Our laboratory customers run plate readers, sealers and dispensers that are fed by hand.
They want an automated microplate stacker beside the instrument that feeds it unattended.

1. It takes plates singly from a full magazine, hands them to the instrument, takes them back and stacks them in a second magazine. It can also restack. One plate can wait inside during an exchange.
2. Plates are SBS: 127.76 x 85.48 mm, flange 2.41 mm high, 7 to 20 mm tall, body 81 to 85 mm wide, up to 2.5 N. A full stack weighs 45 N.
3. Our magazines exist. The metal foot plugs into an opening of 144 x 104 mm, and plates leave through it. It has four catch dimples in its ends, 87 mm apart and 6.5 mm below its seat. Four 4 mm pins at 154 x 24 mm centres, tips 4 mm below the seat, work its hooks and must move outwards 3 mm as a plate passes.
4. It serves nests centred up to 210 mm beyond either side of the machine, floors 100 to 130 mm above the bench, within 1 mm along the reach.
5. At most 430 mm wide, 640 mm deep, 340 mm high without magazines, and 15 kg.
6. A power cut drops no plate, stack or moving part. A user can then pull a jammed plate carrier out sideways by hand.
7. It notices an empty stack, a missed pick and a missing magazine.
8. Supply is 24 V, 60 W, by a 5.5 x 2.1 mm jack. Control is RS232 on a nine-pin D-sub, plus run, pause, restack and stop keys. The 5 x 20 mm fuses change from outside.
9. Rooms are at 4 to 40 °C. Surfaces that plates and magazines touch are wiped with 70% ethanol. A spilled plate (40 ml) must not reach the control electronics.
10. 250 a year, at an upper-middle price; reliability comes before the last saving.
11. We assemble in house and have a machine shop. Suppliers cover sheet metal, casting, moulding, forming, printing, extrusion, springs, finishing and circuit boards.

**Design reasoning**

## What the brief fixes

A machine at the full 430 mm width puts the furthest nest 215 + 210 = 425 mm from its middle, on both sides. That governs the arm. A full stack presses with 45 N, and its lifting pad adds about 1.4 N, so I size the lifting for 47 N. Everything that holds a plate, a stack or the arm must do so without current.

| Choice | Option | At the brief's limits | Result |
|---|---|---|---|
| Stacks | Side by side | 2 x 190 = 380 mm wide fits, but needs two shuttles or a two-axis one | Loses |
| | In line, front to back | One shuttle, 254 mm stroke | Chosen |
| Parting plates | Separate drives for lifting and holding | A timing fault can release 45 N | Loses |
| | One cam with two lobes | The timing is cut in metal | Chosen |
| Reach | Two slides | 2 x (212.5 + 20 for half a guide block) = 465 mm, over 430 | Loses |
| | Jointed arm | Two links of 213 mm put the elbow 213 mm off the arm's line when folded | Loses |
| | Three slides | 3 x 142 = 426 mm; rails of 320 mm | Chosen |
| Lift | Upright screw above the arm | Motor top at 231 + 16 (coupling) + 48 = 295 mm before bearings and hood, plus upright guides | Loses |
| | Lying screw with scissor links | Motor top at 274 mm | Chosen |

## One rail for two stacks

The bays and the handover point lie on one line at a pitch of 127 mm. One nest on one rail serves all three. The handover point is 95 mm left of the arm's middle and the waiting nest is 95 mm right of it, so the arm reaches both. The waiting nest's floor is at 98 mm. A 20 mm plate there tops out at 118 mm, and the lowest rail of the fully lowered arm passes at 123.5 mm, with a cable clip beside it at 121.5 mm.

Both nests are 128.4 x 86.2 mm inside, with 1.5 mm lead-ins. Their long sides are open for the fingers.

## Letting one plate go

Lips on two supports reach 1.5 mm under the ends of the lowest plate. One cam turn does the following:

- The pad rises 34 mm, from 1 mm below the shuttle nest to 2 mm above the lips, and takes the stack.
- The second lobe lifts the support arms 2.5 mm. The lips, 90 mm above a pivot that is 77 mm from the cam, swing out 2.5 x 90 / 77 = 2.9 mm and clear the plate by 1.4 mm.
- The pad sinks 7 mm and the lips close above the lowest flange. The pad sinks on, the next plate lands on the lips and the lowest lands in the shuttle.

Turning the cam backwards restacks. The magazine's pins stand in the same supports and move 2.5 x 105 / 77 = 3.4 mm.

The steepest part of the lift is 22.7 mm per radian, so the torque is 47 x 22.7 = 1,070 N mm. The gearmotor gives 2,000. The stack bears inboard of the pivots, so its own weight keeps the lips shut.

The acetal pad slides on two steel rods 102 mm apart. Over 20 K it outgrows the aluminium base by 102 x 87e-6 x 20 = 0.18 mm; bores 0.25 mm over the rods allow that.

## Reaching out both ways

A stepper drives the first slide. A belt on each stage moves the next slide as far again, so one motor gives triple travel. A 16-tooth pulley moves the first slide 32 mm a turn. One full step of 1.8° is therefore 0.48 mm at the gripper, so the controller drives the motor in eighth steps of 0.06 mm.

## Lifting a level arm

Crossed links of 108 mm hang the arm from a fixed pivot and a screw-driven nut. The nut's 34.3 mm, 17 turns of a Tr8 x 2 screw, give 64 mm of lift. The worst thrust is at the top, where the links span 106.8 mm across and 16 mm down. With the arm estimated at 30 N, it is 30 x 106.8 / 16 = 200 N. Screw torque is 200 x 3.5 x (0.25 to 0.36) = 175 to 250 N mm for friction of 0.15 to 0.25. The motor holds 550 and should run with about 390.

The screw that holds the arm without current also stops a user lifting it. Yet the arm pulls out only if its fingers, and any plate they hold, stand clear of the nests and above the hood's sill, near 120 mm. The lift motor's shaft therefore stands out at the rear too and carries a hand shaft. A 5 mm hex key turns it through a hole in the hood's left side. The worst 250 N mm takes 250 / 28 = 9 N on the key's short arm. Fully raised, the gripper's underside is at 123 + 44 = 167 mm. A 20 mm plate held close under it hangs down to about 147 mm, above the shuttle nest's rim at 143.5 mm. The key comes in the box and is for use with the power switched off.

## Gripping without current

Springs close the fingers and a small cam opens them. At about 1 N/mm, each spring presses with 9 N on an 81 mm body and 11 N on an 85 mm one. Holding 2.5 N then needs friction of only 2.5 / (2 x 9) = 0.14, and the pads are rubber.

## Pieces and processes at 250 a year

This volume favours cut, bent and milled parts without dies. The hood's curves would need a costly mould; thermoforming needs one male tool.

| Pieces | Material | Process | What it asks of the shape |
|---|---|---|---|
| Base, side walls | Aluminium 5052-H32, 4 and 3 mm | Laser, drill, ream, tap, powder coat | Flat outlines |
| Rear cover, front base | Aluminium 5052-H32, 1.5 mm | Laser, bend, powder coat | Inside bend radius 1.5 mm |
| Rear and fuse panels | Stainless 304, 1.5 mm | Laser, bend | The same radius |
| Deck, nests, supports, gripper body | Aluminium 6061-T6 | Mill, anodise | Rounded inside corners |
| Bulkheads, spine, arm plate, stages | Aluminium 6061-T6 | Laser, mill, ream, tap, anodise | Flat plate |
| Cams | Aluminium 6061-T6 | Mill, broach, hard anodise | Convex lobes |
| Support arms | Stainless 304, 3 mm | Laser, ream, mill | One dowel hole and one slot |
| Scissor links | Steel S235, 4 mm | Laser, ream, nickel | Pivots in line |
| Lead screw, cam journals, jaw rods | Stainless 303 | Turn | Chamfers, thread relief |
| Lift nut, slider, jaw cam | Brass C360 | Mill | Plain outlines |
| Hand shaft | Brass C360 | Turn, broach | A drilled hole that runs on behind the hexagon |
| Lift pads, cable clips | Acetal | Mill | Open forms |
| Hood, drip tray; guard | ABS; polycarbonate | Thermoform, trim | Draft 3° on the hood, 5° on the tray |

Motors, linear guides, belts, pulleys, bearings, coupling, ball plungers, sensors, cable chain, connectors and screws are bought.

## Order of assembly

1. Fit feet, guide rods, rear panel and controller board to the base.
2. Add both bays as built units, then pads, spine, shuttle and its belt.
3. Close the chassis with left wall, deck and right wall.
4. Fit drip tray, waiting nest and posts.
5. Lower in the lift and arm as one module, then fit the cable chain.
6. Fit front base, rear cover, guard and hood.

## Check against the brief

1. **Exchange, restacking, waiting place:** met by the two bays, reversible cams and second nest.
2. **Plates and stack:** the load is met, 1,070 N mm plus about 240 for friction of 0.2, against 2,000. Parting is to be tested: a 7 mm plate leaves 2 mm above the lips before any interlock between plates, and the lips' ramps close only 0.3 mm above the flange of a centred plate. Fully off centre they touch it; if plates stick, the ramps must be recut.
3. **Magazine:** met on size and pin travel; catch force to be tested.
4. **Reach:** met, 426 - 194 = 232 mm beyond the hood's screw heads. **Nest heights:** met; fingertips travel from 98 to 162 mm. **Placing within 1 mm:** not shown; belt stretch has to be worked out, then tested.
5. **Size:** met, 388 x 579 x 309 mm. **Mass:** met, about 13 kg.
6. **Power cut:** met for a stack on the lips and for a gripped plate. A stack on the pad is to be tested, as its weight may turn the gearmotor back. The arm is to be tested, as the screw holds only with friction above 0.09. If either turns back, its motor needs a brake; the lift's must still let the hex key turn the screw. **Pulling the arm out:** the hand shaft first raises a gripper that is down in a nest, with 9 N on the key; the force of pulling is to be tested.
7. **Noticing faults:** there are sensors for all three. The optical ones are to be tested on clear plates, and the magazine sensors, 80 mm to the side of the bay's middle, on the magazine's rim; one that fails needs another type or place.
8. **Power:** 48 W estimated, to be tested. **Connections, keys, fuses:** met by the 5.5 x 2.1 mm jack, nine-pin D-sub, four keys and outside fuse caps.
9. **Temperature:** the pad's fit is met; the rest is to be tested. **Ethanol:** anodised metal, acetal and EPDM suit it; to be tested. **Spill:** a tray of about 200 ml and the front base roof the controller board; splashes, and liquid that runs along the base or the leads, are to be tested; if any gets in, the board must be enclosed.
10. **Price:** not costed; quotes for 250 a year are due before release. **Reliability:** not shown; wear of nut, cams and belts has to be worked out.
11. **Making:** met; the machine shop and the listed suppliers cover every process above.

These weak spots stay open:

- Only the controller keeps shuttle and arm apart; a hardware interlock must be added.
- At full reach each guide block overhangs its rail's end by 142 + 20 - 160 = 2 mm. The furthest nest needs only 404 / 3 + 20 = 155 mm.
- The second cam motor lies uncovered under the handover point and needs a splash cover.
- Without current, a gripper that is down in a nest comes free only with the hex key, and after up to 17 turns. Whether that counts as by hand is a question for you; if not, the shaft needs a knob.
- The slider's 0.1 mm of play becomes about 0.7 mm of height at full reach with the arm low; the arm's sag has yet to be worked out and added.
- Open fingers clear an 85 mm body by 0.7 mm a side, and nest play takes 0.36 of that. Neighbours must be lined up within the other 0.34 mm across the arm; if customers can't, the jaws need more stroke.

design.py (build123d, millimetres) builds the pieces and their assembly, and ends with product, the parts list, where each made piece names the folder of its shop programs. Its other words: bodies: what moves as one, the first standing still; joins: how the copies of a body hold; joints: a tree, each at 0 in the pose drawn; stops: copies that meet at the end of a range; loops: pins that close a linkage; couples: gears, screws, belts and cables; followers: pushed along until they touch; springs: their two ends; order: each copy with the way it comes from, and how far; show: about six seconds of the product at work; carries: the load of its use; yearly: how many are made in a year; spec: the ratings, loads, sizes and flows of such a product; harnesses: wires and cables with their ends, holds and runs, cut to length. Part 1 of 4:

FILE: design.py
"""Automated microplate stacker: two cam-driven bays, a shuttle, and a telescoping gripper arm on a scissor lift."""
import math
from functools import cache

from build123d import *


# ---------------------------------------------------------------- sizes
# Chassis. The rear panel lies at y = 0, and the hood is centred on x = 0.
SHEET, TIGHT, SEAT = 1.5, 0.02, 0.01  # holes for pressed pins are reamed TIGHT under size, and bearing seats SEAT (M7)
EDGE_BREAK = 0.25  # on cut edges that a hand meets
FOOT_D, FOOT_H, BASE_TOP, BASE_REAR, BASE_FRONT = 21, 20, 24, 48, 506
CHASSIS_X, CHASSIS_HALF, WALL_T, WALL_TOP, FRONT = -95, 95, 3, 182, 376
WALL_OUT = CHASSIS_HALF - SHEET
WALL_IN = WALL_OUT - WALL_T
DECK_TOP, DECK_UNDER, DECK_REAR, DECK_FRONT, COVER_END = 185, 173, 100, 386, 113
BAY_Y, BAY_SIZE, PIN_POCKET, BAY_NOTCH = (182, 309), (144, 104), (170, 76), (50, 108)
MAGAZINE_SENSOR, PLUNGER_Y, PLUNGER_Z, PLUNGER_STROKE = (80, -51), 43.5, 178.5, 1  # a magazine's foot plugs into the bay, where four sprung balls catch it
VENTS = [(96, 11, 41), (86.5, 11, 79), (77, 11, 103), (67.5, 29, 122), (58, 41, 138), (48.5, 49, 151), (39, 56, 163)]  # z, from y, to y
SOFFIT, SOCKET_WALL, SOCKET_Z = 66, 46, 43
FUSE_WALL, FUSE_HALF, FUSE_X, JACK_X, SERIAL_X = 14, 41, (-26, 0, 26), -65, 67
PANEL_STUDS = [(0, 90), (-78, 132)]
SERIAL_PITCH = 25  # D-sub 9, 4-40 jack screws
BOX_TOP, BOX_FRONT, BOX_OPENING, PILLAR_Y, PILLAR_D = 113, 486, (161, FRONT + 8), 42, 10
BUFFER_X, BUFFER_UNDER, BUFFER_Z = 95, 94, 98  # sunk so that the lowered arm clears a waiting plate of 22
TRAY, TRAY_UNDER, TRAY_RIM, TRAY_T, TRAY_DRAFT = (-40, 166.5, FRONT + 2, 487.5), 85, 97.5, 1.7, 5  # drip tray over the controller
CORNER_POST_X, CORNER_POST_SIZE, CORNER_POST_H, CORNER_POST_CHAMFER = 167, 20, BOX_TOP - SHEET - BASE_TOP, 1.2
FEET = [(-173, 81), (-17, 81), (-170, 421), (170, 421)]

# SBS nest for a plate of 127.76 x 85.48
NEST_POCKET, NEST_SIZE, NEST_OPEN, GUIDE_H, LEAD_IN = (128.4, 86.2), (138, 96), (100, 56), 4.5, 1.5

# Bays: cam, lift pad and stack supports
BULKHEAD_T, BULKHEAD_Y, SPINE_UNDER, SPINE_TOP = 6, 30, 120, 125
CAM_Z, LIFT_RADIUS, SUPPORT_RADIUS = 68, 8, 30
LIFT_LAW = [(0, 0), (10, 0), (145, 34), (205, 27), (230, 27), (350, 0), (360, 0)]  # degrees, mm of rise
SUPPORT_LAW = [(0, 0), (125, 0), (163, 2.5), (202, 2.5), (240, 0), (360, 0)]
CAM_BACK, CAM_STEP, CAM_FACE, CAM_HUB = -12.4, 15.5, 24, 26.5
CAM_SHAFT_D, CAM_KEY, KEYWAY_TO, CAM_SCREW_R = 8, 3, 5.4, 14
CAM_SENSOR_X, CAM_SENSOR_Z = -20, 34  # the lift lobe's nose covers it while the pad is down
PAD_HALF, PAD_WIDTH, PAD_TOP, PAD_FOOT, PAD_ROD_X, PAD_BORE = 65, 28, 134, BASE_TOP + 1, 51, 6.25
LIP_X, LIP_Z, LIP_T, LIP_RAMP = 62.4, 166, 5, 4.2  # the lips reach 1.5 under the plate's flange; a rising flange pushes their ramps aside
FENCE_X, FENCE_TOP, FENCE_RAMP = 64.3, LIP_Z + 4.5, 2.5  # fences behind the lips centre the lowest plate on them
ROCKER_X, ROCKER_T, ROCKER_Z, ROCKER_SIDES, ARM_T = 77, 10, 76, (-17, 20.5), 3
MAGAZINE_PIN_Y, SUPPORT_SPRING_Z, ARM_DOWEL_Z, DOWEL_FLOAT = 12, 135, (95, 119), 0.5

# Linear guides MGN9H, GT2 belts on 16 teeth, NEMA 17 steppers
GUIDE_HEIGHT, RAIL_H, BLOCK_HALF, BLOCK_HOLES, STOP_OFF = 10, 6.5, 20, (8, 7.5), 7.5
PULLEY_R, FLANGE_D, IDLER_HUB, TAKE_UP = 4.85, 13, 8.8, 2  # idlers are 8.5 wide on a shim, and slide TAKE_UP each way to tension their belts
BELT_T, BELT_W, BELT_PITCH, BELT_HALF_SPAN, BELT_OFF = 1.4, 6, 2, 159, 4.5
STRAND = PULLEY_R + BELT_T / 2
MM_PER_DEGREE = 16 * BELT_PITCH / 360
MOTOR_HALF, MOTOR_LENGTH, LIFT_MOTOR_LENGTH, MOTOR_HOLES = 21, 38, 48, 15.5
CLAMP_HALF, SLIT, TOOTH_D, TOOTH_OFF = 8, 0.8, 1.2, 0.85  # a belt's back lies in a clamp's slit, and four GT2 teeth of each end in pockets beside it
TEETH_X = [BELT_PITCH * (k + 0.5) for k in range(-4, 4)]

# Shuttle
NEST_UNDER, NEST_FLOOR, TAIL_TOP, SHUTTLE_TRAVEL, SHUTTLE_TAIL = SPINE_TOP + GUIDE_HEIGHT, 139, 141, 127, 85
SHUTTLE_RAIL_Y = BAY_Y[1] - SHUTTLE_TAIL
SHUTTLE_BELT = (34, 208)
SHUTTLE_SENSOR = (-20, 85)

# Scissor lift, about the arm's centre line
ARM_Y = BAY_Y[1] + SHUTTLE_TRAVEL
CHEEK_X, CHEEK_T, CROSS_BAR_TOP, POST_TOP, POST_Y, POST_W = 87, 12, 208, 240, 59, 14
TOP_BAR_UNDER, TOP_BAR_T, LIFT_RAIL_X = 268.5, 6, -15
LINK, LINK_W, LINK_T, PIVOT_X, PIVOT_Z, FOOT_Z = 108, 11, 4, 71, 253, 193
LIFT_UP, LIFT_DOWN, LEAD = 44, 20, 2  # trapezoidal thread Tr8 x 2
REAR_SHAFT, HAND_SHAFT, HAND_SHAFT_D, HAND_KEY, HAND_SCREW = 15, (-85, -49), 12, 5, -56  # behind the lift motor's face; a hex key turns the lift from outside the hood
INNER_Y, OUTER_Y = 17.9, 22  # the faces that the inner and the outer links turn on
SHOULDER, PIVOT_THREAD = 4.2, 8


def spread(rise):
    """How far apart the links' ends stand when the arm has risen so far."""
    return math.sqrt(LINK**2 - (PIVOT_Z - FOOT_Z - rise) ** 2)


NUT_X = PIVOT_X - spread(0)
NUT_RANGE = [spread(0) - spread(LIFT_UP), spread(0) - spread(-LIFT_DOWN)]
LINK_ANGLE = math.degrees(math.asin((PIVOT_Z - FOOT_Z) / LINK))
BEARING_X = (NUT_X + NUT_RANGE[0] - BLOCK_HALF, PIVOT_X - 10)  # the inner faces of the two screw blocks
COUPLING_X, COUPLING_D, COUPLING_LENGTH, COUPLING_HUB = -88.5, 15, 16, 5.5
SHELF, SHELF_T, TERMINAL_AT, TERMINAL_SIZE, TERMINAL_SCREW_X = (-150, -CHEEK_X, -24, 14), 2, (-122, -11), (32, 10, 8.5), 13
LIFT_SENSOR = (-37, 24)

STROKE, PLATE_TOP, PLATE_UNDER, PLATE_SIZE = 142, 187, 182, (362, 92)
STAGE_HALF, STAGE_Y, STAGE_T, CLAMP_Y = 168, 30, 6, 41
STAGE_TOPS = (PLATE_UNDER - GUIDE_HEIGHT, PLATE_UNDER - 2 * GUIDE_HEIGHT - STAGE_T)
CHAIN_X, CHAIN_Y, CHAIN_R, CHAIN_SECTION, CHAIN_END_Z, CHAIN_EAR, CHAIN_SCREW_X = 126, 29, 28, (14, 10), PLATE_TOP + 13, 10, 4.6
CHAIN_BEND = 30
CHAIN_PITCH = 2 * CHAIN_R * math.sin(math.radians(CHAIN_BEND / 2))
CHAIN_SPLAY = math.degrees(math.asin(CHAIN_R / CHAIN_PITCH - sum(math.sin(math.radians(k * CHAIN_BEND)) for k in range(6)) / 2)) / CHAIN_BEND
CHAIN_TURNS = [0, CHAIN_SPLAY, 1, 2, 3, 4, 5, 6 - CHAIN_SPLAY, 6]  # each link's lean, in bends
DRIVE_SLIT_ROOT, STAGE_SLIT_ROOT = GUIDE_HEIGHT - BELT_OFF - BELT_W / 2 - 0.2, (STAGE_Y + BELT_OFF + BELT_W / 2 + 0.2, GUIDE_HEIGHT + STAGE_T / 2 - PULLEY_R - BELT_T)
REACH_BELT_Y, IDLER_WALL, KEEPER_HALF = -19, 6, 12
REACH_SENSOR, FLAG_Y = (-76, 35.5), 39  # a stage's wide flank covers the sensor over one half of the travel, so the way home is always known
RIBBON_SECTION, RIBBON_X, RIBBON_LEGS, CLIP_SCREW_Y = (4.2, 0.7), -10, (13, 27), 3.6  # the gripper's flat cable stands on edge, and rolls in a U in each slide
BUSH_D, PLATE_WIRE_HOLE, WIRE_HOLE = 8, (-60, RIBBON_LEGS[0]), (-21, 20)
ARM_STOPS = [(s * (STROKE + BLOCK_HALF + 2), s * STOP_OFF) for s in (-1, 1)]

# Gripper
GRIP_TOP = STAGE_TOPS[1] - STAGE_T - GUIDE_HEIGHT
GRIP_BODY_TOP, GRIP_UNDER, GRIP_FLOOR, GRIP_Z, GRIP_HALF, FINGER_TIP = GRIP_TOP - 3, 123, 124, 130.5, 38, 118
JAW_Y, FINGER_T, JAW_STROKE, JAW_CAM_R = 40.5, 5, 3.7, 2.6  # pads 79 to 86.4 apart, for an SBS plate
JAW_ROD_X, JAW_GUIDE_X, JAW_BAY, GRIP_WALL, CLIP_Y = 15, 29.5, 22, (3, 6), 6.5
GRIP_SOCKET = (11, 0, -20)

# Hood and guard: skins on a drafted core
HOOD_T, HOOD_HALF, HOOD_EAR, HOOD_CROWN, HOOD_BOTTOM, DRAFT = 3, 193, 287, 313, 21, 3
HOOD_FRONT = [(467, 313), (535, 210), (569, 98), (491, -3)]  # brow, belly, nose and chin of the core
FACET_X, FACET_ANGLE = 140, 18
ARM_OPENING = [(360, 115), (492, 120, 5), (492, 190, 20), (476, 219, 5), (360, 223)]
TOP_OPENING_HALF, TOP_OPENING_END = 142, 448
PANEL_TILT = 21
WINDOW_SHAPE, KEY_PANEL_SHAPE = (117, -10, 124, 61, 75), (110, -73, 117, -10.2)  # half width, height, half width, height, crown
KEYS = {"Run": (-82, -34), "Pause": (-24, -50), "Restack": (24, -50), "Stop": (82, -34)}
LAMPS = [(-68, -29), (-11, -40), (37, -40), (-20, -28), (20, -28)]
KEY_BOARD, KEY_BOARD_V, KEY_STANDOFF, KEY_TRAVEL = (196, 38), -42, 10, 0.3
HOOD_VENT_X, HOOD_VENT_Z, POWER_SWITCH = (54, 62, 70, 78, 86), (40, 82), (-124, 44)
GUARD_T, GUARD_HALF, GUARD_END, BULGE_HALF, BULGE_DEPTH = 2.2, 185, 452, 106, 6  # the guard's 3 mm sheet thins so far

# Controller board
BOARD_AT, BOARD_SIZE, BOARD_Z, BOARD_T = (80, ARM_Y), (192, 72), FOOT_H + 12, 1.6
BOARD_HOLES = [(x, y) for x in (-91, 0, 91) for y in (-31, 31)]


def coils(motor):
    return [f"{motor}_{end}" for end in ("1A", "1B", "2A", "2B")]


def sensor_nets(*numbers):
    return [net for k in numbers for net in ("VSTEP", "GND", f"SENSE{k}")]


# The nets of the gripper's cable, and on the sockets J1 to J8, from pin 1
GRIP_NETS = ["GRIP_A", "GRIP_B", "+5V", "GND", "COUNT_A", "COUNT_B"]
SOCKETS = {"supply": ["+24V", "GND", "VON", "VCAM2", "VSTEP", "VCAM1"], "motors": ["CAM1_A", "CAM1_B", "CAM2_A", "CAM2_B", *coils("SHUTTLE")],
           "sensors": sensor_nets(1, 2, 3, 4, 5), "serial": ["TXD", "RXD", "GND"], "lift": [*coils("LIFT"), *sensor_nets(6, 8)], "arm": [*coils("REACH"), *sensor_nets(7, 9), *GRIP_NETS],
           "keys": ["+5V", "GND", *[f"{kind}{k}" for kind in ("KEY", "LAMP") for k in (1, 2, 3, 4)]], "switch": ["VIN", "VON"]}

# ---------------------------------------------------------------- frames
X, Y, Z = Vector(1, 0, 0), Vector(0, 1, 0), Vector(0, 0, 1)
CUT, TAN_DRAFT = Mode.SUBTRACT, math.tan(math.radians(DRAFT))


def facing(point, way):
    """The place at point whose z looks along way."""
    return Location(Plane(point, z_dir=way))


def pairs(u, v):
    """The four corners at plus and minus u and v."""
    return [(a * u, b * v) for a in (-1, 1) for b in (-1, 1)]


CHASSIS, ARM = Pos(CHASSIS_X, 0, 0), Pos(0, ARM_Y, 0)
BAYS = [CHASSIS * Pos(0, BAY_Y[0]) * Rot(0, 0, 180), CHASSIS * Pos(0, BAY_Y[1])]
BULKHEADS = [CHASSIS * Pos(0, y + side * BULKHEAD_Y) for y in BAY_Y for side in (-1, 1)]
ROCKERS = [bay * Rot(0, 0, turn) for bay in BAYS for turn in (0, 180)]
ROCKER_ARMS = [bay * place for bay in BAYS for place in (Pos(0, ROCKER_SIDES[1] + ARM_T / 2), Pos(0, ARM_T / 2 - ROCKER_SIDES[0]) * Rot(0, 0, 180))]
SHUTTLE = CHASSIS * Pos(0, BAY_Y[1])
STAGES = [ARM * Pos(0, 0, STAGE_TOPS[0]), ARM * Pos(0, 0, STAGE_TOPS[1]) * Rot(0, 0, 180)]
CORNER_POSTS = [Pos(0, 0, BASE_TOP + CORNER_POST_H / 2) * Rot(0, turn, 0) for turn in (0, 180)]
CHEEKS = [ARM * Pos(side * (CHEEK_X + CHEEK_T / 2), 0, 0) for side in (-1, 1)]
POSTS = [cheek * Pos(0, POST_Y, 0) for cheek in CHEEKS]
SCREW_BLOCKS = [ARM * Pos(BEARING_X[0], 0, 0) * Rot(0, 0, 180), ARM * Pos(BEARING_X[1], 0, 0)]
LINK_MIDDLE = ((PIVOT_X + NUT_X) / 2, (PIVOT_Z + FOOT_Z) / 2)
LINKS = [ARM * Pos(LINK_MIDDLE[0], side * (y + 0.1 + LINK_T / 2), LINK_MIDDLE[1]) * Rot(90, 0, way * LINK_ANGLE) for y, way in ((INNER_Y, 1), (OUTER_Y, -1)) for side in (-1, 1)]
PANEL = Location(Plane((0, 534.5, 190), x_dir=-X, z_dir=Y.rotate(Axis.X, PANEL_TILT)))
KEY_BOARD_PLACE = PANEL * Pos(0, KEY_BOARD_V, SHEET - KEY_STANDOFF - BOARD_T)
BOARD_PLACE = Pos(*BOARD_AT, BOARD_Z)
# A rail lies along x on z = 0; a stepper's face lies on z = 0; a belt runs along x round z.
SHUTTLE_RAIL = CHASSIS * Pos(0, SHUTTLE_RAIL_Y, SPINE_TOP) * Rot(0, 0, 90)
LIFT_RAIL = ARM * Pos(LIFT_RAIL_X, 0, TOP_BAR_UNDER) * Rot(180, 0, 0)
ARM_RAILS = [ARM * Pos(0, 0, z) * Rot(180, 0, 0) for z in (PLATE_UNDER, STAGE_TOPS[0] - STAGE_T, STAGE_TOPS[1] - STAGE_T)]
BLOCKS = [SHUTTLE_RAIL, LIFT_RAIL * Pos(NUT_X - LIFT_RAIL_X, 0, 0), *ARM_RAILS]
BELTS = [CHASSIS * Pos(*SHUTTLE_BELT, SPINE_TOP) * Rot(0, 0, 90), ARM * Pos(0, REACH_BELT_Y, PLATE_UNDER) * Rot(0, 180, 0), *[stage * Pos(0, -STAGE_Y, -STAGE_T / 2) * Rot(90, 0, 0) for stage in STAGES]]
BELT_MOTORS = [belt * Pos(-BELT_HALF_SPAN, 0, -5) for belt in BELTS[:2]]
IDLERS = [belt * Pos(BELT_HALF_SPAN, 0, 0) for belt in BELTS[:2]] + [belt * Pos(x, 0, 0) for belt in BELTS[2:] for x in (-BELT_HALF_SPAN, BELT_HALF_SPAN)]
LIFT_MOTOR = ARM * Pos(-CHEEK_X - CHEEK_T, 0, PIVOT_Z) * Rot(0, 90, 0)
DRIVE_CLAMPS = [SHUTTLE * Pos(SHUTTLE_BELT[0] - STRAND, -SHUTTLE_TAIL - 7, NEST_UNDER) * Rot(180, 0, -90), STAGES[0] * Pos(0, REACH_BELT_Y - STRAND, 0)]
STAGE_CLAMPS = [ARM * Pos(0, 0, PLATE_UNDER) * Rot(180, 0, 0), STAGES[1], STAGES[0] * Pos(0, 0, -STAGE_T) * Rot(0, 180, 0), ARM * Pos(0, 0, GRIP_TOP)]
END_CAPS = [stage * Pos(x, 0, 0) for stage in STAGES for x in (-STAGE_HALF - 1, STAGE_HALF + 1)]
JAWS = [ARM * Pos(JAW_ROD_X, 0, GRIP_Z) * Rot(-90 * side, 0, 0) for side in (-1, 1)]
FINGERS = [ARM * Pos(0, side * (JAW_Y + FINGER_T / 2), 0) for side in (-1, 1)]
GRIP_MOTOR = ARM * Location(Plane((GRIP_WALL[0], 0, GRIP_Z), x_dir=Y, z_dir=X))
CHAIN_ENDS = [ARM * Pos(CHAIN_X, CHAIN_Y + s * CHAIN_R, CHAIN_END_Z) * Rot(0, 0, 90 - 90 * s) for s in (-1, 1)]
CHAIN_LINKS = [CHAIN_ENDS[1] * Pos(0, 0, CHAIN_EAR)]
for before, after in zip(CHAIN_TURNS, CHAIN_TURNS[1:]):
    CHAIN_LINKS.append(CHAIN_LINKS[-1] * Pos(0, 0, CHAIN_PITCH) * Rot((after - before) * CHAIN_BEND, 0, 0))
CHAIN_BACK = CHAIN_R + CHAIN_SECTION[1] / 2
CHAIN_BRACKETS = [ARM * Pos(CHAIN_X, CHAIN_Y - CHAIN_BACK, PLATE_TOP), ARM * Pos(CHEEK_X + CHEEK_T, CHAIN_Y + CHAIN_BACK + SHEET, CHAIN_END_Z) * Rot(0, 90, 0)]
# A sensor's tip lies at the origin and its body along z; its lock nut bears on the carrier, so far from the tip.
SENSORS = [*[(bay * facing((CAM_SENSOR_X, CAM_BACK - 0.6, CAM_SENSOR_Z), -Y), 20) for bay in BAYS],
           *[(CHASSIS * Pos(0, y) * facing((*MAGAZINE_SENSOR, DECK_TOP), -Z), DECK_TOP - DECK_UNDER) for y in BAY_Y],
           (CHASSIS * facing((*SHUTTLE_SENSOR, NEST_UNDER - 0.6), -Z), NEST_UNDER - 0.6 - SPINE_UNDER),
           (ARM * Pos(*LIFT_SENSOR, TOP_BAR_UNDER - 9.3), 9.3 + TOP_BAR_T),
           (ARM * Pos(*REACH_SENSOR, STAGE_TOPS[0] + 0.6), PLATE_TOP - STAGE_TOPS[0] - 0.6)]
FUSES = [CHASSIS * facing((x, FUSE_WALL, SOCKET_Z), -Y) for x in FUSE_X]
# An optical sensor in each post looks at the side of a plate: on the shuttle where it hands over, and in the buffer nest
PLATE_SENSORS = [(post * facing((0, -POST_W / 2, floor + 4), Y), POST_W) for post, floor in zip(POSTS, (NEST_FLOOR, BUFFER_Z))]
PLUNGERS = [bay * facing((x, y, PLUNGER_Z), X * x) for bay in BAYS for x, y in pairs(BAY_SIZE[0] / 2, PLUNGER_Y)]
TERMINAL = ARM * Pos(*TERMINAL_AT, TOP_BAR_UNDER + TOP_BAR_T + SHELF_T)
# In each slide one clip hangs from the upper member and one stands on the lower, with their screws inside the cable's U.
WIRE_CLIPS = [rail * Location(Plane((RIBBON_X, -y, z), x_dir=X * up * (1 if y == max(RIBBON_LEGS) else -1), z_dir=Z * up))
              for rail, turn in zip(ARM_RAILS, (1, -1, 1)) for y, z, up in zip(RIBBON_LEGS[::turn], (0, GUIDE_HEIGHT), (1, -1))]
JACK = CHASSIS * facing((JACK_X, SOCKET_WALL, SOCKET_Z), -Y)
SERIAL = CHASSIS * Pos(SERIAL_X, SOCKET_WALL, SOCKET_Z) * Rot(90, 0, 0)


# ---------------------------------------------------------------- screws
class Screws:
    """Like screws: how much they clamp, the way their heads face, where the heads bear in each frame, and how deep they are sunk."""
    every = []

    def __init__(self, kind, grip, way, spots, frames=(Pos(),), sink=0):
        head, size = kind.split()
        self.piece, self.head, self.grip, self.sink, self.each = f"{head} screw {size}", head, grip, sink, len(spots)
        self.d, self.length = map(float, size[1:].split("x"))
        self.places = [frame * facing(spot, way) for frame in frames for spot in spots]
        first = sum(len(s.places) for s in Screws.every if s.piece == self.piece)
        self.names = [f"{self.piece}-{first + k + 1}" for k in range(len(self.places))]
        Screws.every.append(self)

    def of(self, frame):
        return self.names[frame * self.each:(frame + 1) * self.each]


def motor_screws(kind, grip, frames, sink=0):
    return Screws(kind, grip, Z, [(*p, grip) for p in pairs(MOTOR_HOLES, MOTOR_HOLES)], frames, sink)


def block_screws(kind, grip, frames, sink=0):
    return Screws(kind, grip, Z, [(*p, GUIDE_HEIGHT + grip) for p in pairs(*BLOCK_HOLES)], frames, sink)


def rail_screws(places, frames):
    return Screws("Cap M3x8", 3, Z, [(x, 0, 3) for x in places], frames)


def idler_screws(wall, frames):
    return Screws("Low-head M3x20", IDLER_HUB + wall, Z, [(0, 0, IDLER_HUB)], frames)


DECK_SCREW_Z = DECK_UNDER + 4.5
BULKHEAD_FOOT = Screws("Countersunk M3x10", 4, -Z, [(x, 0, FOOT_H) for x in (-45, 45)], BULKHEADS)
BULKHEAD_TOP = Screws("Button M3x10", 5, Z, [(x, 0, SPINE_TOP) for x in (-18, 18)], BULKHEADS)
BULKHEAD_SIDE = [Screws("Countersunk M3x10", WALL_T, X * s, [(s * WALL_OUT, 0, 58)], BULKHEADS) for s in (-1, 1)]
DECK_SIDE = [Screws("Button M3x10", WALL_T, X * s, [(s * WALL_OUT, y, z) for y, z in ((238, DECK_SCREW_Z), (360, DECK_SCREW_Z), (FRONT - 5, DECK_UNDER - 4))], [CHASSIS]) for s in (-1, 1)]
COVER_DECK = [Screws("Button M3x10", WALL_T + SHEET, X * s, [(s * CHASSIS_HALF, DECK_REAR + 7, DECK_SCREW_Z)], [CHASSIS]) for s in (-1, 1)]
COVER_SIDE = [Screws("Button M3x6", SHEET, X * s, [(s * CHASSIS_HALF, y, z) for y, z in ((8, 174), (8, 121), (367, 106), (367, 33))], [CHASSIS]) for s in (-1, 1)]
COVER_TOP = Screws("Button M3x6", SHEET, Z, [(x, y, DECK_TOP) for y in (7, COVER_END - 7) for x in (-47, 47)], [CHASSIS])
PANEL_FOOT = Screws("Button M3x6", SHEET, Z, [(x, SOCKET_WALL + 10, BASE_TOP + SHEET) for x in (-46, 46)], [CHASSIS])
FUSE_TOP = Screws("Button M3x6", SHEET, -Z, [(x, FUSE_WALL + 10, SOFFIT - SHEET) for x in (-34, 34)], [CHASSIS])
CAM_MOTOR_FACE = Screws("Button M3x10", BULKHEAD_T, -Y, [(x, BULKHEAD_Y - BULKHEAD_T / 2, CAM_Z + z) for x, z in pairs(CAM_SCREW_R / math.sqrt(2), CAM_SCREW_R / math.sqrt(2))], BAYS)
ROCKER_ARM_ROOT = Screws("Button M3x8", ARM_T, Y, [(x, y + ARM_T, z) for x, y in ((ROCKER_X, ROCKER_SIDES[1]), (-ROCKER_X, -ROCKER_SIDES[0])) for z in (103, 111)], BAYS)
SHUTTLE_RAIL_FOOT = rail_screws((-140, -40, 40, 140), [SHUTTLE_RAIL])
SHUTTLE_BLOCK = block_screws("Button M3x6", 3.2, BLOCKS[:1], 2.8)
BELT_MOTOR_FACE = motor_screws("Countersunk M3x8", 5, BELT_MOTORS)
SHUTTLE_IDLER = idler_screws(5, IDLERS[:1])
DRIVE_CLAMP_FOOT = Screws("Countersunk M3x10", 6, -Z, [(x, STRAND, -6) for x in (-4, 4)], DRIVE_CLAMPS)
POST_FOOT = Screws("Countersunk M4x12", 4, -Z, [*[(s * (CORNER_POST_X + 9), FRONT + 11, FOOT_H) for s in (-1, 1)], *[(BUFFER_X, ARM_Y + s * PILLAR_Y, FOOT_H) for s in (-1, 1)], *[(*tuple(p.position)[:2], FOOT_H) for p in POSTS]])
BOX_FOOT = Screws("Button M3x6", SHEET, -Z, [(x, FRONT + 9, FOOT_H - SHEET) for x in (30, 140)])
BOX_REAR = Screws("Button M3x8", SHEET, -Y, [(CORNER_POST_X + 8, FRONT - SHEET, z) for z in (-31.5, 31.5)], CORNER_POSTS[:1])
BOX_CORNER = Screws("Button M4x8", SHEET, Z, [(CORNER_POST_X + 9, FRONT + 11, BOX_TOP)])
BUFFER_FLOOR = Screws("Countersunk M4x12", BUFFER_Z - BUFFER_UNDER + TRAY_T, Z, [(BUFFER_X, s * PILLAR_Y, BUFFER_Z) for s in (-1, 1)], [ARM])
BOARD_TOP = Screws("Button M3x6", BOARD_T, Z, [(*p, BOARD_T) for p in BOARD_HOLES], [BOARD_PLACE])
CROSS_BAR_FOOT = Screws("Cap M3x25", 18, Z, [(x, FRONT + 5, DECK_TOP + 18) for x in (-70, -15)], sink=5)
CHEEK_FOOT = [Screws("Cap M3x20", CHEEK_T, X * s, [(s * CHEEK_T / 2, FRONT + 5 - ARM_Y, z) for z in (191, 202)], [cheek]) for s, cheek in zip((-1, 1), CHEEKS)]
CHEEK_TOP = [Screws("Cap M3x20", CHEEK_T, X * s, [(s * CHEEK_T / 2, y, TOP_BAR_UNDER + 3) for y in (-27, 27)], [cheek]) for s, cheek in zip((-1, 1), CHEEKS)]
POST_HEAD = Screws("Cap M4x20", 10, Z, [(0, 0, POST_TOP + 10)], POSTS)
LIFT_MOTOR_FACE = motor_screws("Cap M3x12", 8.5, [LIFT_MOTOR], 3.5)
LIFT_RAIL_FOOT = rail_screws((-30, 30), [LIFT_RAIL])
NUT_BLOCK = block_screws("Cap M3x12", 9, BLOCKS[1:2], 3)
SCREW_BLOCK_TOP = Screws("Countersunk M3x12", TOP_BAR_T, Z, [(8, y, TOP_BAR_UNDER + TOP_BAR_T) for y in (-12, 12)], SCREW_BLOCKS)
COUPLING_SET = Screws("Set M3x4", 0, -Z, [(COUPLING_X + COUPLING_HUB / 2, 0, PIVOT_Z - 6), (COUPLING_X + COUPLING_LENGTH - COUPLING_HUB / 2, 0, PIVOT_Z - 6.5)], [ARM])
HAND_SHAFT_SET = Screws("Set M3x4", 0, X, [(HAND_SHAFT_D / 2, 0, HAND_SCREW)], [LIFT_MOTOR])
SHELF_FOOT = Screws("Button M3x8", SHELF_T, Z, [(0, y, TOP_BAR_UNDER + TOP_BAR_T + SHELF_T) for y in (-8, 8)], CHEEKS[:1])
TERMINAL_FOOT = Screws("Cap M2x8", 6, Z, [(s * TERMINAL_SCREW_X, 0, 6) for s in (-1, 1)], [TERMINAL], TERMINAL_SIZE[2] - 6)
FOOT_BLOCK_TOP = Screws("Cap M3x12", 7.5, Z, [(PIVOT_X, y, PLATE_TOP + 7.5) for y in (-6, 6)], [ARM], 4.5)
KEEPER_ENDS = (NUT_X + NUT_RANGE[0] - 6, NUT_X + NUT_RANGE[1] + 6)
KEEPER_TOP = Screws("Cap M3x12", 7.5, Z, [(KEEPER_ENDS[0] - 5, 7, PLATE_TOP + 7.5), (KEEPER_ENDS[1] + 5, -7, PLATE_TOP + 7.5)], [ARM], 5.5)
REACH_IDLER = idler_screws(5, IDLERS[1:2])
TENSIONER_TOP = Screws("Button M3x16", 12, Z, [(-172, REACH_BELT_Y, PLATE_TOP + 12)], [ARM])
PLATE_RAIL_FOOT = rail_screws((-130, -70, 30, 130), ARM_RAILS[:1])
STAGE_RAIL_FOOT = rail_screws((-150, -50, 50, 150), ARM_RAILS[1:])
STAGE_BLOCK = block_screws("Button M3x6", 3.2, BLOCKS[2:4], 2.8)
STAGE_IDLER = idler_screws(IDLER_WALL, IDLERS[2:])
STAGE_CLAMP_FOOT = [Screws(kind, grip, -Z, [(x, CLAMP_Y, -grip) for x in (-4, 4)], [clamp]) for clamp, kind, grip in zip(STAGE_CLAMPS, ("Countersunk M3x10", "Button M3x12", "Countersunk M3x12", "Countersunk M3x8"), (5, 6, 6, 3))]
CLIP_FOOT = Screws("Cap M2x8", 5.5, Z, [(0, CLIP_SCREW_Y, 5.5)], WIRE_CLIPS, 3)
END_CAP_FACE = [Screws("Button M3x8", 2, X * s, [(s * (STAGE_HALF + 2), y, -STAGE_T / 2) for y in (-14, 14)], STAGES) for s in (-1, 1)]
GRIP_BLOCK = block_screws("Countersunk M3x6", 3, BLOCKS[4:])
GRIP_BODY = Screws("Cap M3x12", 9, -Z, [(x, y, GRIP_BODY_TOP - 9) for x, y in pairs(23, 34)], [ARM], GRIP_BODY_TOP - 9 - GRIP_UNDER)
GRIP_MOTOR_FACE = Screws("Pan M1.6x5", 3, Z, [(x, 0, 3) for x in (-4.5, 4.5)], [GRIP_MOTOR])
JAW_CAM_SET = Screws("Set M2x3", 0, Y, [(0, 4, 6.6)], [GRIP_MOTOR])
BRACKET_FOOT = Screws("Button M3x6", SHEET, Z, [(x, -8, SHEET) for x in (-4, 4)], CHAIN_BRACKETS)
CHAIN_END_BACK = Screws("Button M3x8", SHEET, Y, [(s * CHAIN_SCREW_X, CHAIN_SECTION[1] / 2 + SHEET, 0) for s in (-1, 1)], CHAIN_ENDS)
GUARD_FACE = Screws("Button M4x8", GUARD_T, -Y, [(x, FRONT - GUARD_T, 199) for x in (-51, 51)])
HOOD_SIDE = Screws("Button M3x10", HOOD_T, X.rotate(Axis.Z, DRAFT), [(HOOD_HALF - 12 * TAN_DRAFT, FRONT + 12, z) for z in (-18.5, 18.5)], CORNER_POSTS)
KEY_BOARD_HOLES = [(x, y) for x in (-93, -52, 52, 93) for y in ([-13] if abs(x) > 60 else [13])] + [(0, -13)]
KEY_BOARD_BACK = Screws("Button M3x6", BOARD_T, -Z, [(*p, 0) for p in KEY_BOARD_HOLES], [KEY_BOARD_PLACE])
PRESS_NUTS = [place * facing((0, 0, -2 * SHEET), -Z) for place in (*COVER_TOP.places[:2], *FUSE_TOP.places)]
PITCH, CLEARANCE, COUNTERBORE = {1.6: 0.35, 2: 0.4, 3: 0.5, 4: 0.7}, {1.6: 1.8, 2: 2.4, 3: 3.4, 4: 4.5}, {2: 4.5, 3: 6.2}


# ---------------------------------------------------------------- features
def profile(*corners):
    """A flat outline through corners (u, v) or (u, v, radius)."""
    with BuildSketch() as sketch:
        Polygon(*[c[:2] for c in corners], align=None)
        for u, v, r in (c for c in corners if len(c) == 3):
            fillet(sketch.vertices().sort_by_distance((u, v, 0))[0], r)
    return sketch.sketch


def rect(u0, u1, v0, v1, r=0):
    return profile(*[(u, v, r) if r else (u, v) for u, v in ((u0, v0), (u1, v0), (u1, v1), (u0, v1))])


def centred(size, r=0):
    return rect(-size[0] / 2, size[0] / 2, -size[1] / 2, size[1] / 2, r)


def mirrored(*corners):
    """An outline that is symmetric about u = 0, from its right half."""
    return profile(*corners, *[(-c[0], *c[1:]) for c in reversed(corners)])


def curved(*points):
    """An outline of lines and arcs: a point in a list of its own is the middle of an arc."""
    with BuildSketch() as sketch:
        with BuildLine():
            for before, point, after in zip(points[-1:] + points[:-1], points, points[1:] + points[:1]):
                if isinstance(point, list):
                    ThreePointArc(before, tuple(point), after)
                elif not isinstance(after, list):
                    Line(point, after)
        make_face()
    return sketch.sketch


def slot(a, b, width):
    with BuildSketch() as sketch:
        SlotCenterPoint((Vector(a) + Vector(b)) / 2, b, width)
    return sketch.sketch


def folded(*line):
    """The section of sheet bent at right angles along this centre line, with an inside radius of one thickness."""
    points = [Vector(p) for p in line]
    ways = [(b - a).normalized() for a, b in zip(points, points[1:])]

    def side(sign):
        for point, a, b in zip(points, ways[:1] + ways, ways + ways[-1:]):
            turn = a.cross(b).Z * sign
            corner = point + Z.cross(a + b if turn else a) * sign * SHEET / 2
            yield (corner.X, corner.Y, SHEET if turn > 0 else 2 * SHEET) if turn else (corner.X, corner.Y)

    return profile(*side(1), *reversed(list(side(-1))))


def slab(axis, outline, start, end, mode=Mode.ADD):
    """Extrudes an outline along X (it lies in y, z), Y (x, z) or Z (x, y)."""
    plane = Plane.YZ if axis is X else Plane.XZ if axis is Y else Plane.XY
    extrude(Pos(axis * min(start, end)) * (plane * outline), amount=abs(end - start), dir=axis, mode=mode)


def rod(d, point, way, length, mode=Mode.ADD):
    add(Solid.make_cylinder(d / 2, length, Plane(point, z_dir=way)), mode=mode)


def hole(d, point, way, depth):
    rod(d, point, way, depth, CUT)


def turned(*corners, mode=Mode.ADD, place=Pos()):
    """Revolves an outline of (radius, z) about z."""
    face = Face(Wire.make_polygon([(r, 0, z) for r, z in corners]))
    add(Solid.revolve(face, 360, Axis.Z).moved(place), mode=mode)


def near(places, home):
    """Those of the places that lie at the piece being built, in its own frame."""
    box = BuildPart._get_context().part.bounding_box()
    local = [home.inverse() * place for place in places]
    return [p for p in local if all(lo - 20 < v < hi + 20 for lo, v, hi in zip(box.min, p.position, box.max))]


def clear(*sets, home=Pos()):
    """Clearance holes for screws, countersunk or counterbored as their heads need."""
    for s in sets:
        r = CLEARANCE[s.d] / 2
        mouth = [(r, r - 1.12 * s.d), (1.12 * s.d, 0), (0, 0)] if s.head == "Countersunk" else [(r, 0), (COUNTERBORE[s.d] / 2, 0), (COUNTERBORE[s.d] / 2, s.sink), (0, s.sink)] if s.sink else [(r, 0), (0, 0)]
        for place in near(s.places, home):
            turned((0, -s.grip), (r, -s.grip), *mouth, mode=CUT, place=place)


def tap(*sets, home=Pos(), past=1, above=0):
    """Tapped holes for screws: the thread runs past the tip, and the tap drill goes further still."""
    for s in sets:
        r, core, end = s.d / 2, (s.d - PITCH[s.d]) / 2, -s.length - past * s.d / 3
        for place in near(s.places, home):
            turned((0, above - s.grip), (r, above - s.grip), (r, end), (core, end), (core, end - 3 * PITCH[s.d]), (0, end - 3 * PITCH[s.d]), mode=CUT, place=place)


def tap_through(*sets, home=Pos(), thick):
    """Tapped holes through a wall that begins where the screws leave what they clamp."""
    for s in sets:
        for place in near(s.places, home):
            turned((0, -s.grip), (s.d / 2, -s.grip), (s.d / 2, -s.grip - thick), (0, -s.grip - thick), mode=CUT, place=place)


def sensor_threads(home):
    """M5 x 0.5, for inductive sensors."""
    for place in near([p for p, _ in SENSORS], home):
        turned((0, 0), (2.5, 0), (2.5, 25), (0, 25), mode=CUT, place=place)


def pivot_threads(half, x, z):
    """M4 in both sides of a block, for the links' shoulder screws."""
    for s in (-1, 1):
        turned((0, 0), (2, 0), (2, PIVOT_THREAD + 1.5), (1.65, PIVOT_THREAD + 1.5), (1.65, PIVOT_THREAD + 3.5), (0, PIVOT_THREAD + 3.5), mode=CUT, place=facing((x, s * half, z), Y * -s))


# ---------------------------------------------------------------- chassis
def make_base():
    left, right = CHASSIS_X - WALL_OUT, CHASSIS_X + WALL_OUT
    with BuildPart() as base:
        slab(Z, profile((left, BASE_REAR, 3), (right, BASE_REAR, 3), (right, FRONT + SHEET), (186, FRONT + SHEET), (179, 488), (120, BASE_FRONT), (-120, BASE_FRONT), (-179, 488), (-186, FRONT), (left, FRONT)), FOOT_H, BASE_TOP)
        clear(BULKHEAD_FOOT, POST_FOOT)
        tap_through(PANEL_FOOT, BOX_FOOT, thick=4)
        with Locations(*[(*p, BASE_TOP) for p in FEET]):
            Hole(2)
        with Locations(*[(CHASSIS_X + s * PAD_ROD_X, y, BASE_TOP) for y in BAY_Y for s in (-1, 1)]):
            Hole((6 - 2 * TIGHT) / 2)  # for h6 shafts
        with Locations(*[(BOARD_AT[0] + x, BOARD_AT[1] + y, BASE_TOP) for x, y in BOARD_HOLES]):
            Hole((4.2 - TIGHT) / 2)
    return base.part


def make_wall(side):
    k = side > 0
    with BuildPart() as wall:
        faces = sorted((side * WALL_IN, side * WALL_OUT))
        slab(X, curved((2, WALL_TOP), (FRONT, WALL_TOP), (FRONT, BASE_TOP), (BASE_REAR, BASE_TOP), [29, 51], (2, SOFFIT)), *faces)
        for z, start, end in VENTS:
            slab(X, slot((start + 1.5, z), (end - 1.5, z), 3), *faces, CUT)
        clear(BULKHEAD_SIDE[k], DECK_SIDE[k], COVER_DECK[k], home=CHASSIS)
        tap_through(COVER_SIDE[k], home=CHASSIS, thick=WALL_T)
        for y in BAY_Y:
            hole(7, (side * WALL_IN, y, SUPPORT_SPRING_Z), X * side, 1)  # spring seat
    return wall.part


def make_left_wall():
    return make_wall(-1)


def make_right_wall():
    return make_wall(1)


def make_deck():
    with BuildPart() as deck:
        slab(Z, rect(-WALL_IN, WALL_IN, DECK_REAR, DECK_FRONT), DECK_UNDER, DECK_TOP - SHEET)
        slab(Z, rect(-CHASSIS_HALF, CHASSIS_HALF, COVER_END + 0.3, DECK_FRONT), WALL_TOP, DECK_TOP)
        for y in BAY_Y:
            for size in (BAY_SIZE, PIN_POCKET, BAY_NOTCH):
                slab(Z, Pos(0, y) * centred(size, 3.5), DECK_UNDER, DECK_TOP, CUT)
        tap(*DECK_SIDE, *COVER_DECK, COVER_TOP, home=CHASSIS)
        tap_through(CROSS_BAR_FOOT, home=CHASSIS, thick=DECK_TOP - DECK_UNDER)
        sensor_threads(CHASSIS)
        for place in near(PLUNGERS, CHASSIS):
            hole(6, place.position, place.z_axis.direction, WALL_IN - BAY_SIZE[0] / 2)
    return deck.part


def make_front_bar():
    with BuildPart() as bar:
        slab(X, rect(FRONT - 10, FRONT, DECK_UNDER - 8, DECK_UNDER), -WALL_IN, WALL_IN)
        tap(*DECK_SIDE, home=CHASSIS)
        for x in (-48, 0, 48):
            hole(3.3, (x, FRONT - 10, DECK_UNDER - 4), Y, 10)
    return bar.part


MID = SHEET / 2  # folds are given by the sheet's centre line
COVER_FOLD = [(s * (CHASSIS_HALF - MID), z) for s, z in ((-1, HOOD_BOTTOM), (-1, DECK_TOP - MID), (1, DECK_TOP - MID), (1, HOOD_BOTTOM))]
PANEL_FOLD = [(13, DECK_TOP - 3 * MID), (MID, DECK_TOP - 3 * MID), (MID, SOFFIT + MID), (SOCKET_WALL + MID, SOFFIT + MID), (SOCKET_WALL + MID, BASE_TOP + MID), (SOCKET_WALL + 15, BASE_TOP + MID)]
FUSE_FOLD = [(FUSE_WALL + 16, SOFFIT - MID), (FUSE_WALL + MID, SOFFIT - MID), (FUSE_WALL + MID, 22)]
BOX_FOLD = [(FRONT + 15, FOOT_H - MID), (FRONT - MID, FOOT_H - MID), (FRONT - MID, BOX_TOP - MID), (BOX_FRONT, BOX_TOP - MID)]


def make_rear_cover():
    with BuildPart() as cover:
        slab(Y, folded(*COVER_FOLD), 0, FRONT - 2)
        sweep_outline = curved((0, DECK_TOP), (COVER_END, DECK_TOP), (COVER_END, 176), [117, 167], (128, 160), [250, 125], (FRONT - 2, 114), (FRONT - 2, HOOD_BOTTOM), (323, HOOD_BOTTOM), [170, 82], (0, 114))
        slab(X, sweep_outline, -CHASSIS_HALF, CHASSIS_HALF, Mode.INTERSECT)
        fillet(cover.edges().filter_by(Axis.X).filter_by_position(Axis.Z, 150, WALL_TOP - 1), 10)  # blends the sweep's arcs
        bend_lines = cover.edges().filter_by(Axis.Y).filter_by_position(Axis.Z, DECK_UNDER, DECK_TOP + 1)
        chamfer([e for e in cover.edges() if abs(e.length - SHEET) > 0.001 and e not in bend_lines], EDGE_BREAK)  # the rim is brushed, as hands meet it
        clear(*COVER_SIDE, *COVER_DECK, COVER_TOP, home=CHASSIS)
    return cover.part


def make_rear_panel():
    half = WALL_IN - 0.3
    with BuildPart() as panel:
        slab(X, folded(*PANEL_FOLD), -half, half)
        slab(Y, rect(0.5 - WALL_OUT, WALL_OUT - 0.5, SOFFIT + 4, DECK_TOP - 5.5), 0, SHEET)
        slab(Y, rect(-39, 39, SOCKET_Z - 9, SOCKET_Z + 9, 3), SOCKET_WALL, SOCKET_WALL + SHEET, CUT)
        slab(Y, Pos(SERIAL_X, SOCKET_Z) * dsub_outline(0.8), SOCKET_WALL, SOCKET_WALL + SHEET, CUT)
        for x, d in ((JACK_X, 8.2), (SERIAL_X - SERIAL_PITCH / 2, 3.1), (SERIAL_X + SERIAL_PITCH / 2, 3.1)):
            hole(d, (x, SOCKET_WALL, SOCKET_Z), Y, SHEET)
        for x, z in PANEL_STUDS:
            hole(4.2 - TIGHT, (x, 0, z), Y, SHEET)
        clear(PANEL_FOOT, home=CHASSIS)
        for place in near(PRESS_NUTS, CHASSIS):
            hole(4.2 - TIGHT, place.position, -place.z_axis.direction, SHEET)
    return panel.part


def make_fuse_panel():
    with BuildPart() as panel:
        slab(X, folded(*FUSE_FOLD), -FUSE_HALF, FUSE_HALF)
        slab(Y, mirrored((FUSE_HALF, 22, 2), (FUSE_HALF, SOFFIT)), FUSE_WALL, FUSE_WALL + 16, Mode.INTERSECT)
        for x in FUSE_X:
            hole(12.2, (x, FUSE_WALL, SOCKET_Z), Y, SHEET)
        clear(FUSE_TOP, home=CHASSIS)
    return panel.part


def hood_inside(y):
    """Half the width inside the hood's drafted side walls."""
    return HOOD_HALF - HOOD_T / math.cos(math.radians(DRAFT)) - (y - FRONT) * TAN_DRAFT


def make_front_base():
    edge = hood_inside(FRONT) - 0.5
    with BuildPart() as box:
        slab(X, folded(*BOX_FOLD), 0.5, edge)
        slab(Z, profile((edge, FRONT + 4), (hood_inside(BOX_FRONT) - 0.5, BOX_FRONT), (200, BOX_FRONT), (200, FRONT + 4)), FOOT_H + 5, BOX_TOP, CUT)
        slab(Z, rect(-10, *BOX_OPENING, BOX_FRONT + 10, 3), FOOT_H + 5, BOX_TOP, CUT)  # over the buffer nest
        clear(BOX_FOOT, BOX_REAR, BOX_CORNER)
    return box.part


CORNER_POST_SECTION = [(CORNER_POST_X, FRONT), *[(hood_inside(y), y) for y in (FRONT, FRONT + CORNER_POST_SIZE)], (CORNER_POST_X, FRONT + CORNER_POST_SIZE)]


def make_corner_post():
    with BuildPart() as post:
        slab(Z, profile(*CORNER_POST_SECTION), -CORNER_POST_H / 2, CORNER_POST_H / 2)
        chamfer(post.faces().sort_by(Axis.Y)[0].edges().filter_by(Axis.X), CORNER_POST_CHAMFER)  # clears the front base's bend
        for home in CORNER_POSTS:
            tap(POST_FOOT, home=home, past=0.8)
        tap(HOOD_SIDE, home=CORNER_POSTS[0])
        tap(BOX_REAR, home=CORNER_POSTS[0], past=0.8)
    return post.part


def make_pillar():
    with BuildPart() as pillar:
        rod(PILLAR_D, (0, 0, BASE_TOP), Z, BUFFER_UNDER - TRAY_T - BASE_TOP)
        tap(POST_FOOT, BUFFER_FLOOR, home=Pos(BUFFER_X, ARM_Y + PILLAR_Y))
    return pillar.part


def nest_guides(floor):
    """The four corners of an SBS nest, with reliefs and lead-ins, and all sides open."""
    top = floor + GUIDE_H
    with BuildPart() as guides:
        slab(Z, centred(NEST_SIZE, 3), floor, top)
        for size in (NEST_POCKET, (NEST_OPEN[0], 200), (200, NEST_OPEN[1])):
            slab(Z, centred(size), floor, top, CUT)
        loft([Pos(0, 0, top - LEAD_IN) * centred(NEST_POCKET, 2), Pos(0, 0, top) * centred([v + 2 * LEAD_IN for v in NEST_POCKET], 2 + LEAD_IN)], mode=CUT)
        for corner in pairs(NEST_POCKET[0] / 2 - 1, NEST_POCKET[1] / 2 - 1):
            hole(5, (*corner, floor), Z, GUIDE_H)
    return guides.part


def make_buffer_nest():
    with BuildPart() as nest:
        slab(Z, centred(NEST_SIZE, 3), BUFFER_UNDER, BUFFER_Z)
        add(nest_guides(BUFFER_Z))
        with Locations(*[(*p, BUFFER_Z) for x in (17.5, 21) for p in pairs(x, 30)]):
            Hole(1)
        clear(BUFFER_FLOOR, home=ARM * Pos(BUFFER_X, 0))
    return nest.part


def tray_skin(inset, above=0):
    """The tray's form so far inside its outer face; a ridge across it carries the nest and keeps its screws out of the liquid."""
    bottom, top, edge = TRAY_UNDER + inset, TRAY_RIM + above, inset - above * math.tan(math.radians(TRAY_DRAFT))
    with BuildPart() as skin:
        slab(Z, rect(*[v + s * edge for v, s in zip(TRAY, (1, -1, 1, -1))], 5.5 - edge), bottom, top)
        draft(skin.faces().filter_by(Axis.Z, reverse=True), Plane.XY.offset(top), -TRAY_DRAFT)
        ridge = mirrored((30, bottom - 1), (30, bottom), (18 + inset / 2, bottom, 6 - inset), (12 + inset / 2, BUFFER_UNDER - TRAY_T + inset, 2 + inset))
        slab(Y, Pos(BUFFER_X, 0) * ridge, FRONT, BASE_FRONT, CUT)
        walls = skin.faces().filter_by(lambda face: abs(face.normal_at().Z) < 0.3).edges()
        fillet([e for e in skin.faces().filter_by(lambda face: face.normal_at().Z < -0.3).edges() if e in walls], 3.5 - inset)
    return skin.part


def make_drip_tray():
    with BuildPart() as tray:
        add(tray_skin(0))
        add(tray_skin(TRAY_T, 1), mode=CUT)
        clear(BUFFER_FLOOR)
    return tray.part


# ---------------------------------------------------------------- bays
def make_bulkhead():
    y = (-BULKHEAD_T / 2, BULKHEAD_T / 2)
    with BuildPart() as bulkhead:
        slab(Y, mirrored((58, BASE_TOP), (58, 46, 5), (WALL_IN, 46), (WALL_IN, SPINE_UNDER)), *y)
        for s in (-1, 1):
            slab(Y, rect(s * 26, s * 66, 56, 108, 8), *y, CUT)
            hole(5 - TIGHT, (s * ROCKER_X, y[0], ROCKER_Z), Y, BULKHEAD_T)
            hole(5, (s * CAM_SENSOR_X, y[0], CAM_SENSOR_Z), Y, BULKHEAD_T)
        hole(22 - SEAT, (0, y[0], CAM_Z), Y, BULKHEAD_T)  # takes the gearmotor's spigot or a 608 bearing
        clear(CAM_MOTOR_FACE, home=BULKHEADS[3])
        tap(BULKHEAD_FOOT, BULKHEAD_TOP, *BULKHEAD_SIDE, home=BULKHEADS[3])
    return bulkhead.part


def lobe(radius, law):
    """The outline that lifts a flat follower by this law, with harmonic ramps between its points."""
    points = []
    for angle in range(0, 360, 3):
        (a0, h0), (a1, h1) = next(p for p in zip(law, law[1:]) if p[0][0] <= angle < p[1][0])
        phase, t = math.pi * (angle - a0) / (a1 - a0), math.radians(angle)
        reach, slope = radius + h0 + (h1 - h0) * (1 - math.cos(phase)) / 2, (h1 - h0) / 2 * math.sin(phase) * 180 / (a1 - a0)
        points.append((-reach * math.sin(t) - slope * math.cos(t), reach * math.cos(t) - slope * math.sin(t)))
    return Face(Wire([Edge.make_spline([Vector(p) for p in points], periodic=True)]))


def make_cam():
    with BuildPart() as cam:
        slab(Y, lobe(LIFT_RADIUS, LIFT_LAW), CAM_BACK, CAM_STEP)
        slab(Y, lobe(SUPPORT_RADIUS, SUPPORT_LAW), CAM_STEP, CAM_FACE)
        rod(16, (0, CAM_FACE, 0), Y, CAM_HUB - CAM_FACE)
        hole(CAM_SHAFT_D, (0, CAM_BACK, 0), Y, CAM_HUB - CAM_BACK)
        hole(6.5, (0, CAM_STEP, CAM_SCREW_R), Y, CAM_FACE - CAM_STEP)  # turned to each of the motor's screws, it lets key and screw through
        slab(Y, rect(-CAM_KEY / 2, CAM_KEY / 2, -KEYWAY_TO, 0), CAM_BACK, CAM_HUB, CUT)
    return cam.part


JOURNAL_COLLAR = BULKHEAD_Y - BULKHEAD_T / 2 + CAM_BACK

JOURNAL = [(3.6, -12), (4.015, -11.3), (4.015, 0), (6, 0), (6, JOURNAL_COLLAR), (4.003, JOURNAL_COLLAR), (4.003, JOURNAL_COLLAR + 6.5), (3.6, JOURNAL_COLLAR + 7)]  # pressed into the cam; k5 in the 608 bearing


def make_turned(outline):
    with BuildPart() as piece:
        turned((0, outline[0][1]), *outline, (0, outline[-1][1]))
    return piece.part


def make_cam_journal():
    return make_turned(JOURNAL)


def make_lift_pad():
    face = CAM_Z + LIFT_RADIUS
    with BuildPart() as pad:
        slab(Y, mirrored((44, face, 5.5), (44, PAD_FOOT), (58, PAD_FOOT), (PAD_HALF, face), (PAD_HALF, PAD_TOP), (PAD_HALF - 8, PAD_TOP), (PAD_HALF - 8, face + 8, 5.5)), -PAD_WIDTH / 2, PAD_WIDTH / 2)
        for s in (-1, 1):  # both bores guide, with play enough for the acetal to grow
            hole(PAD_BORE, (s * PAD_ROD_X, 0, PAD_FOOT), Z, face + 12 - PAD_FOOT)
    return pad.part
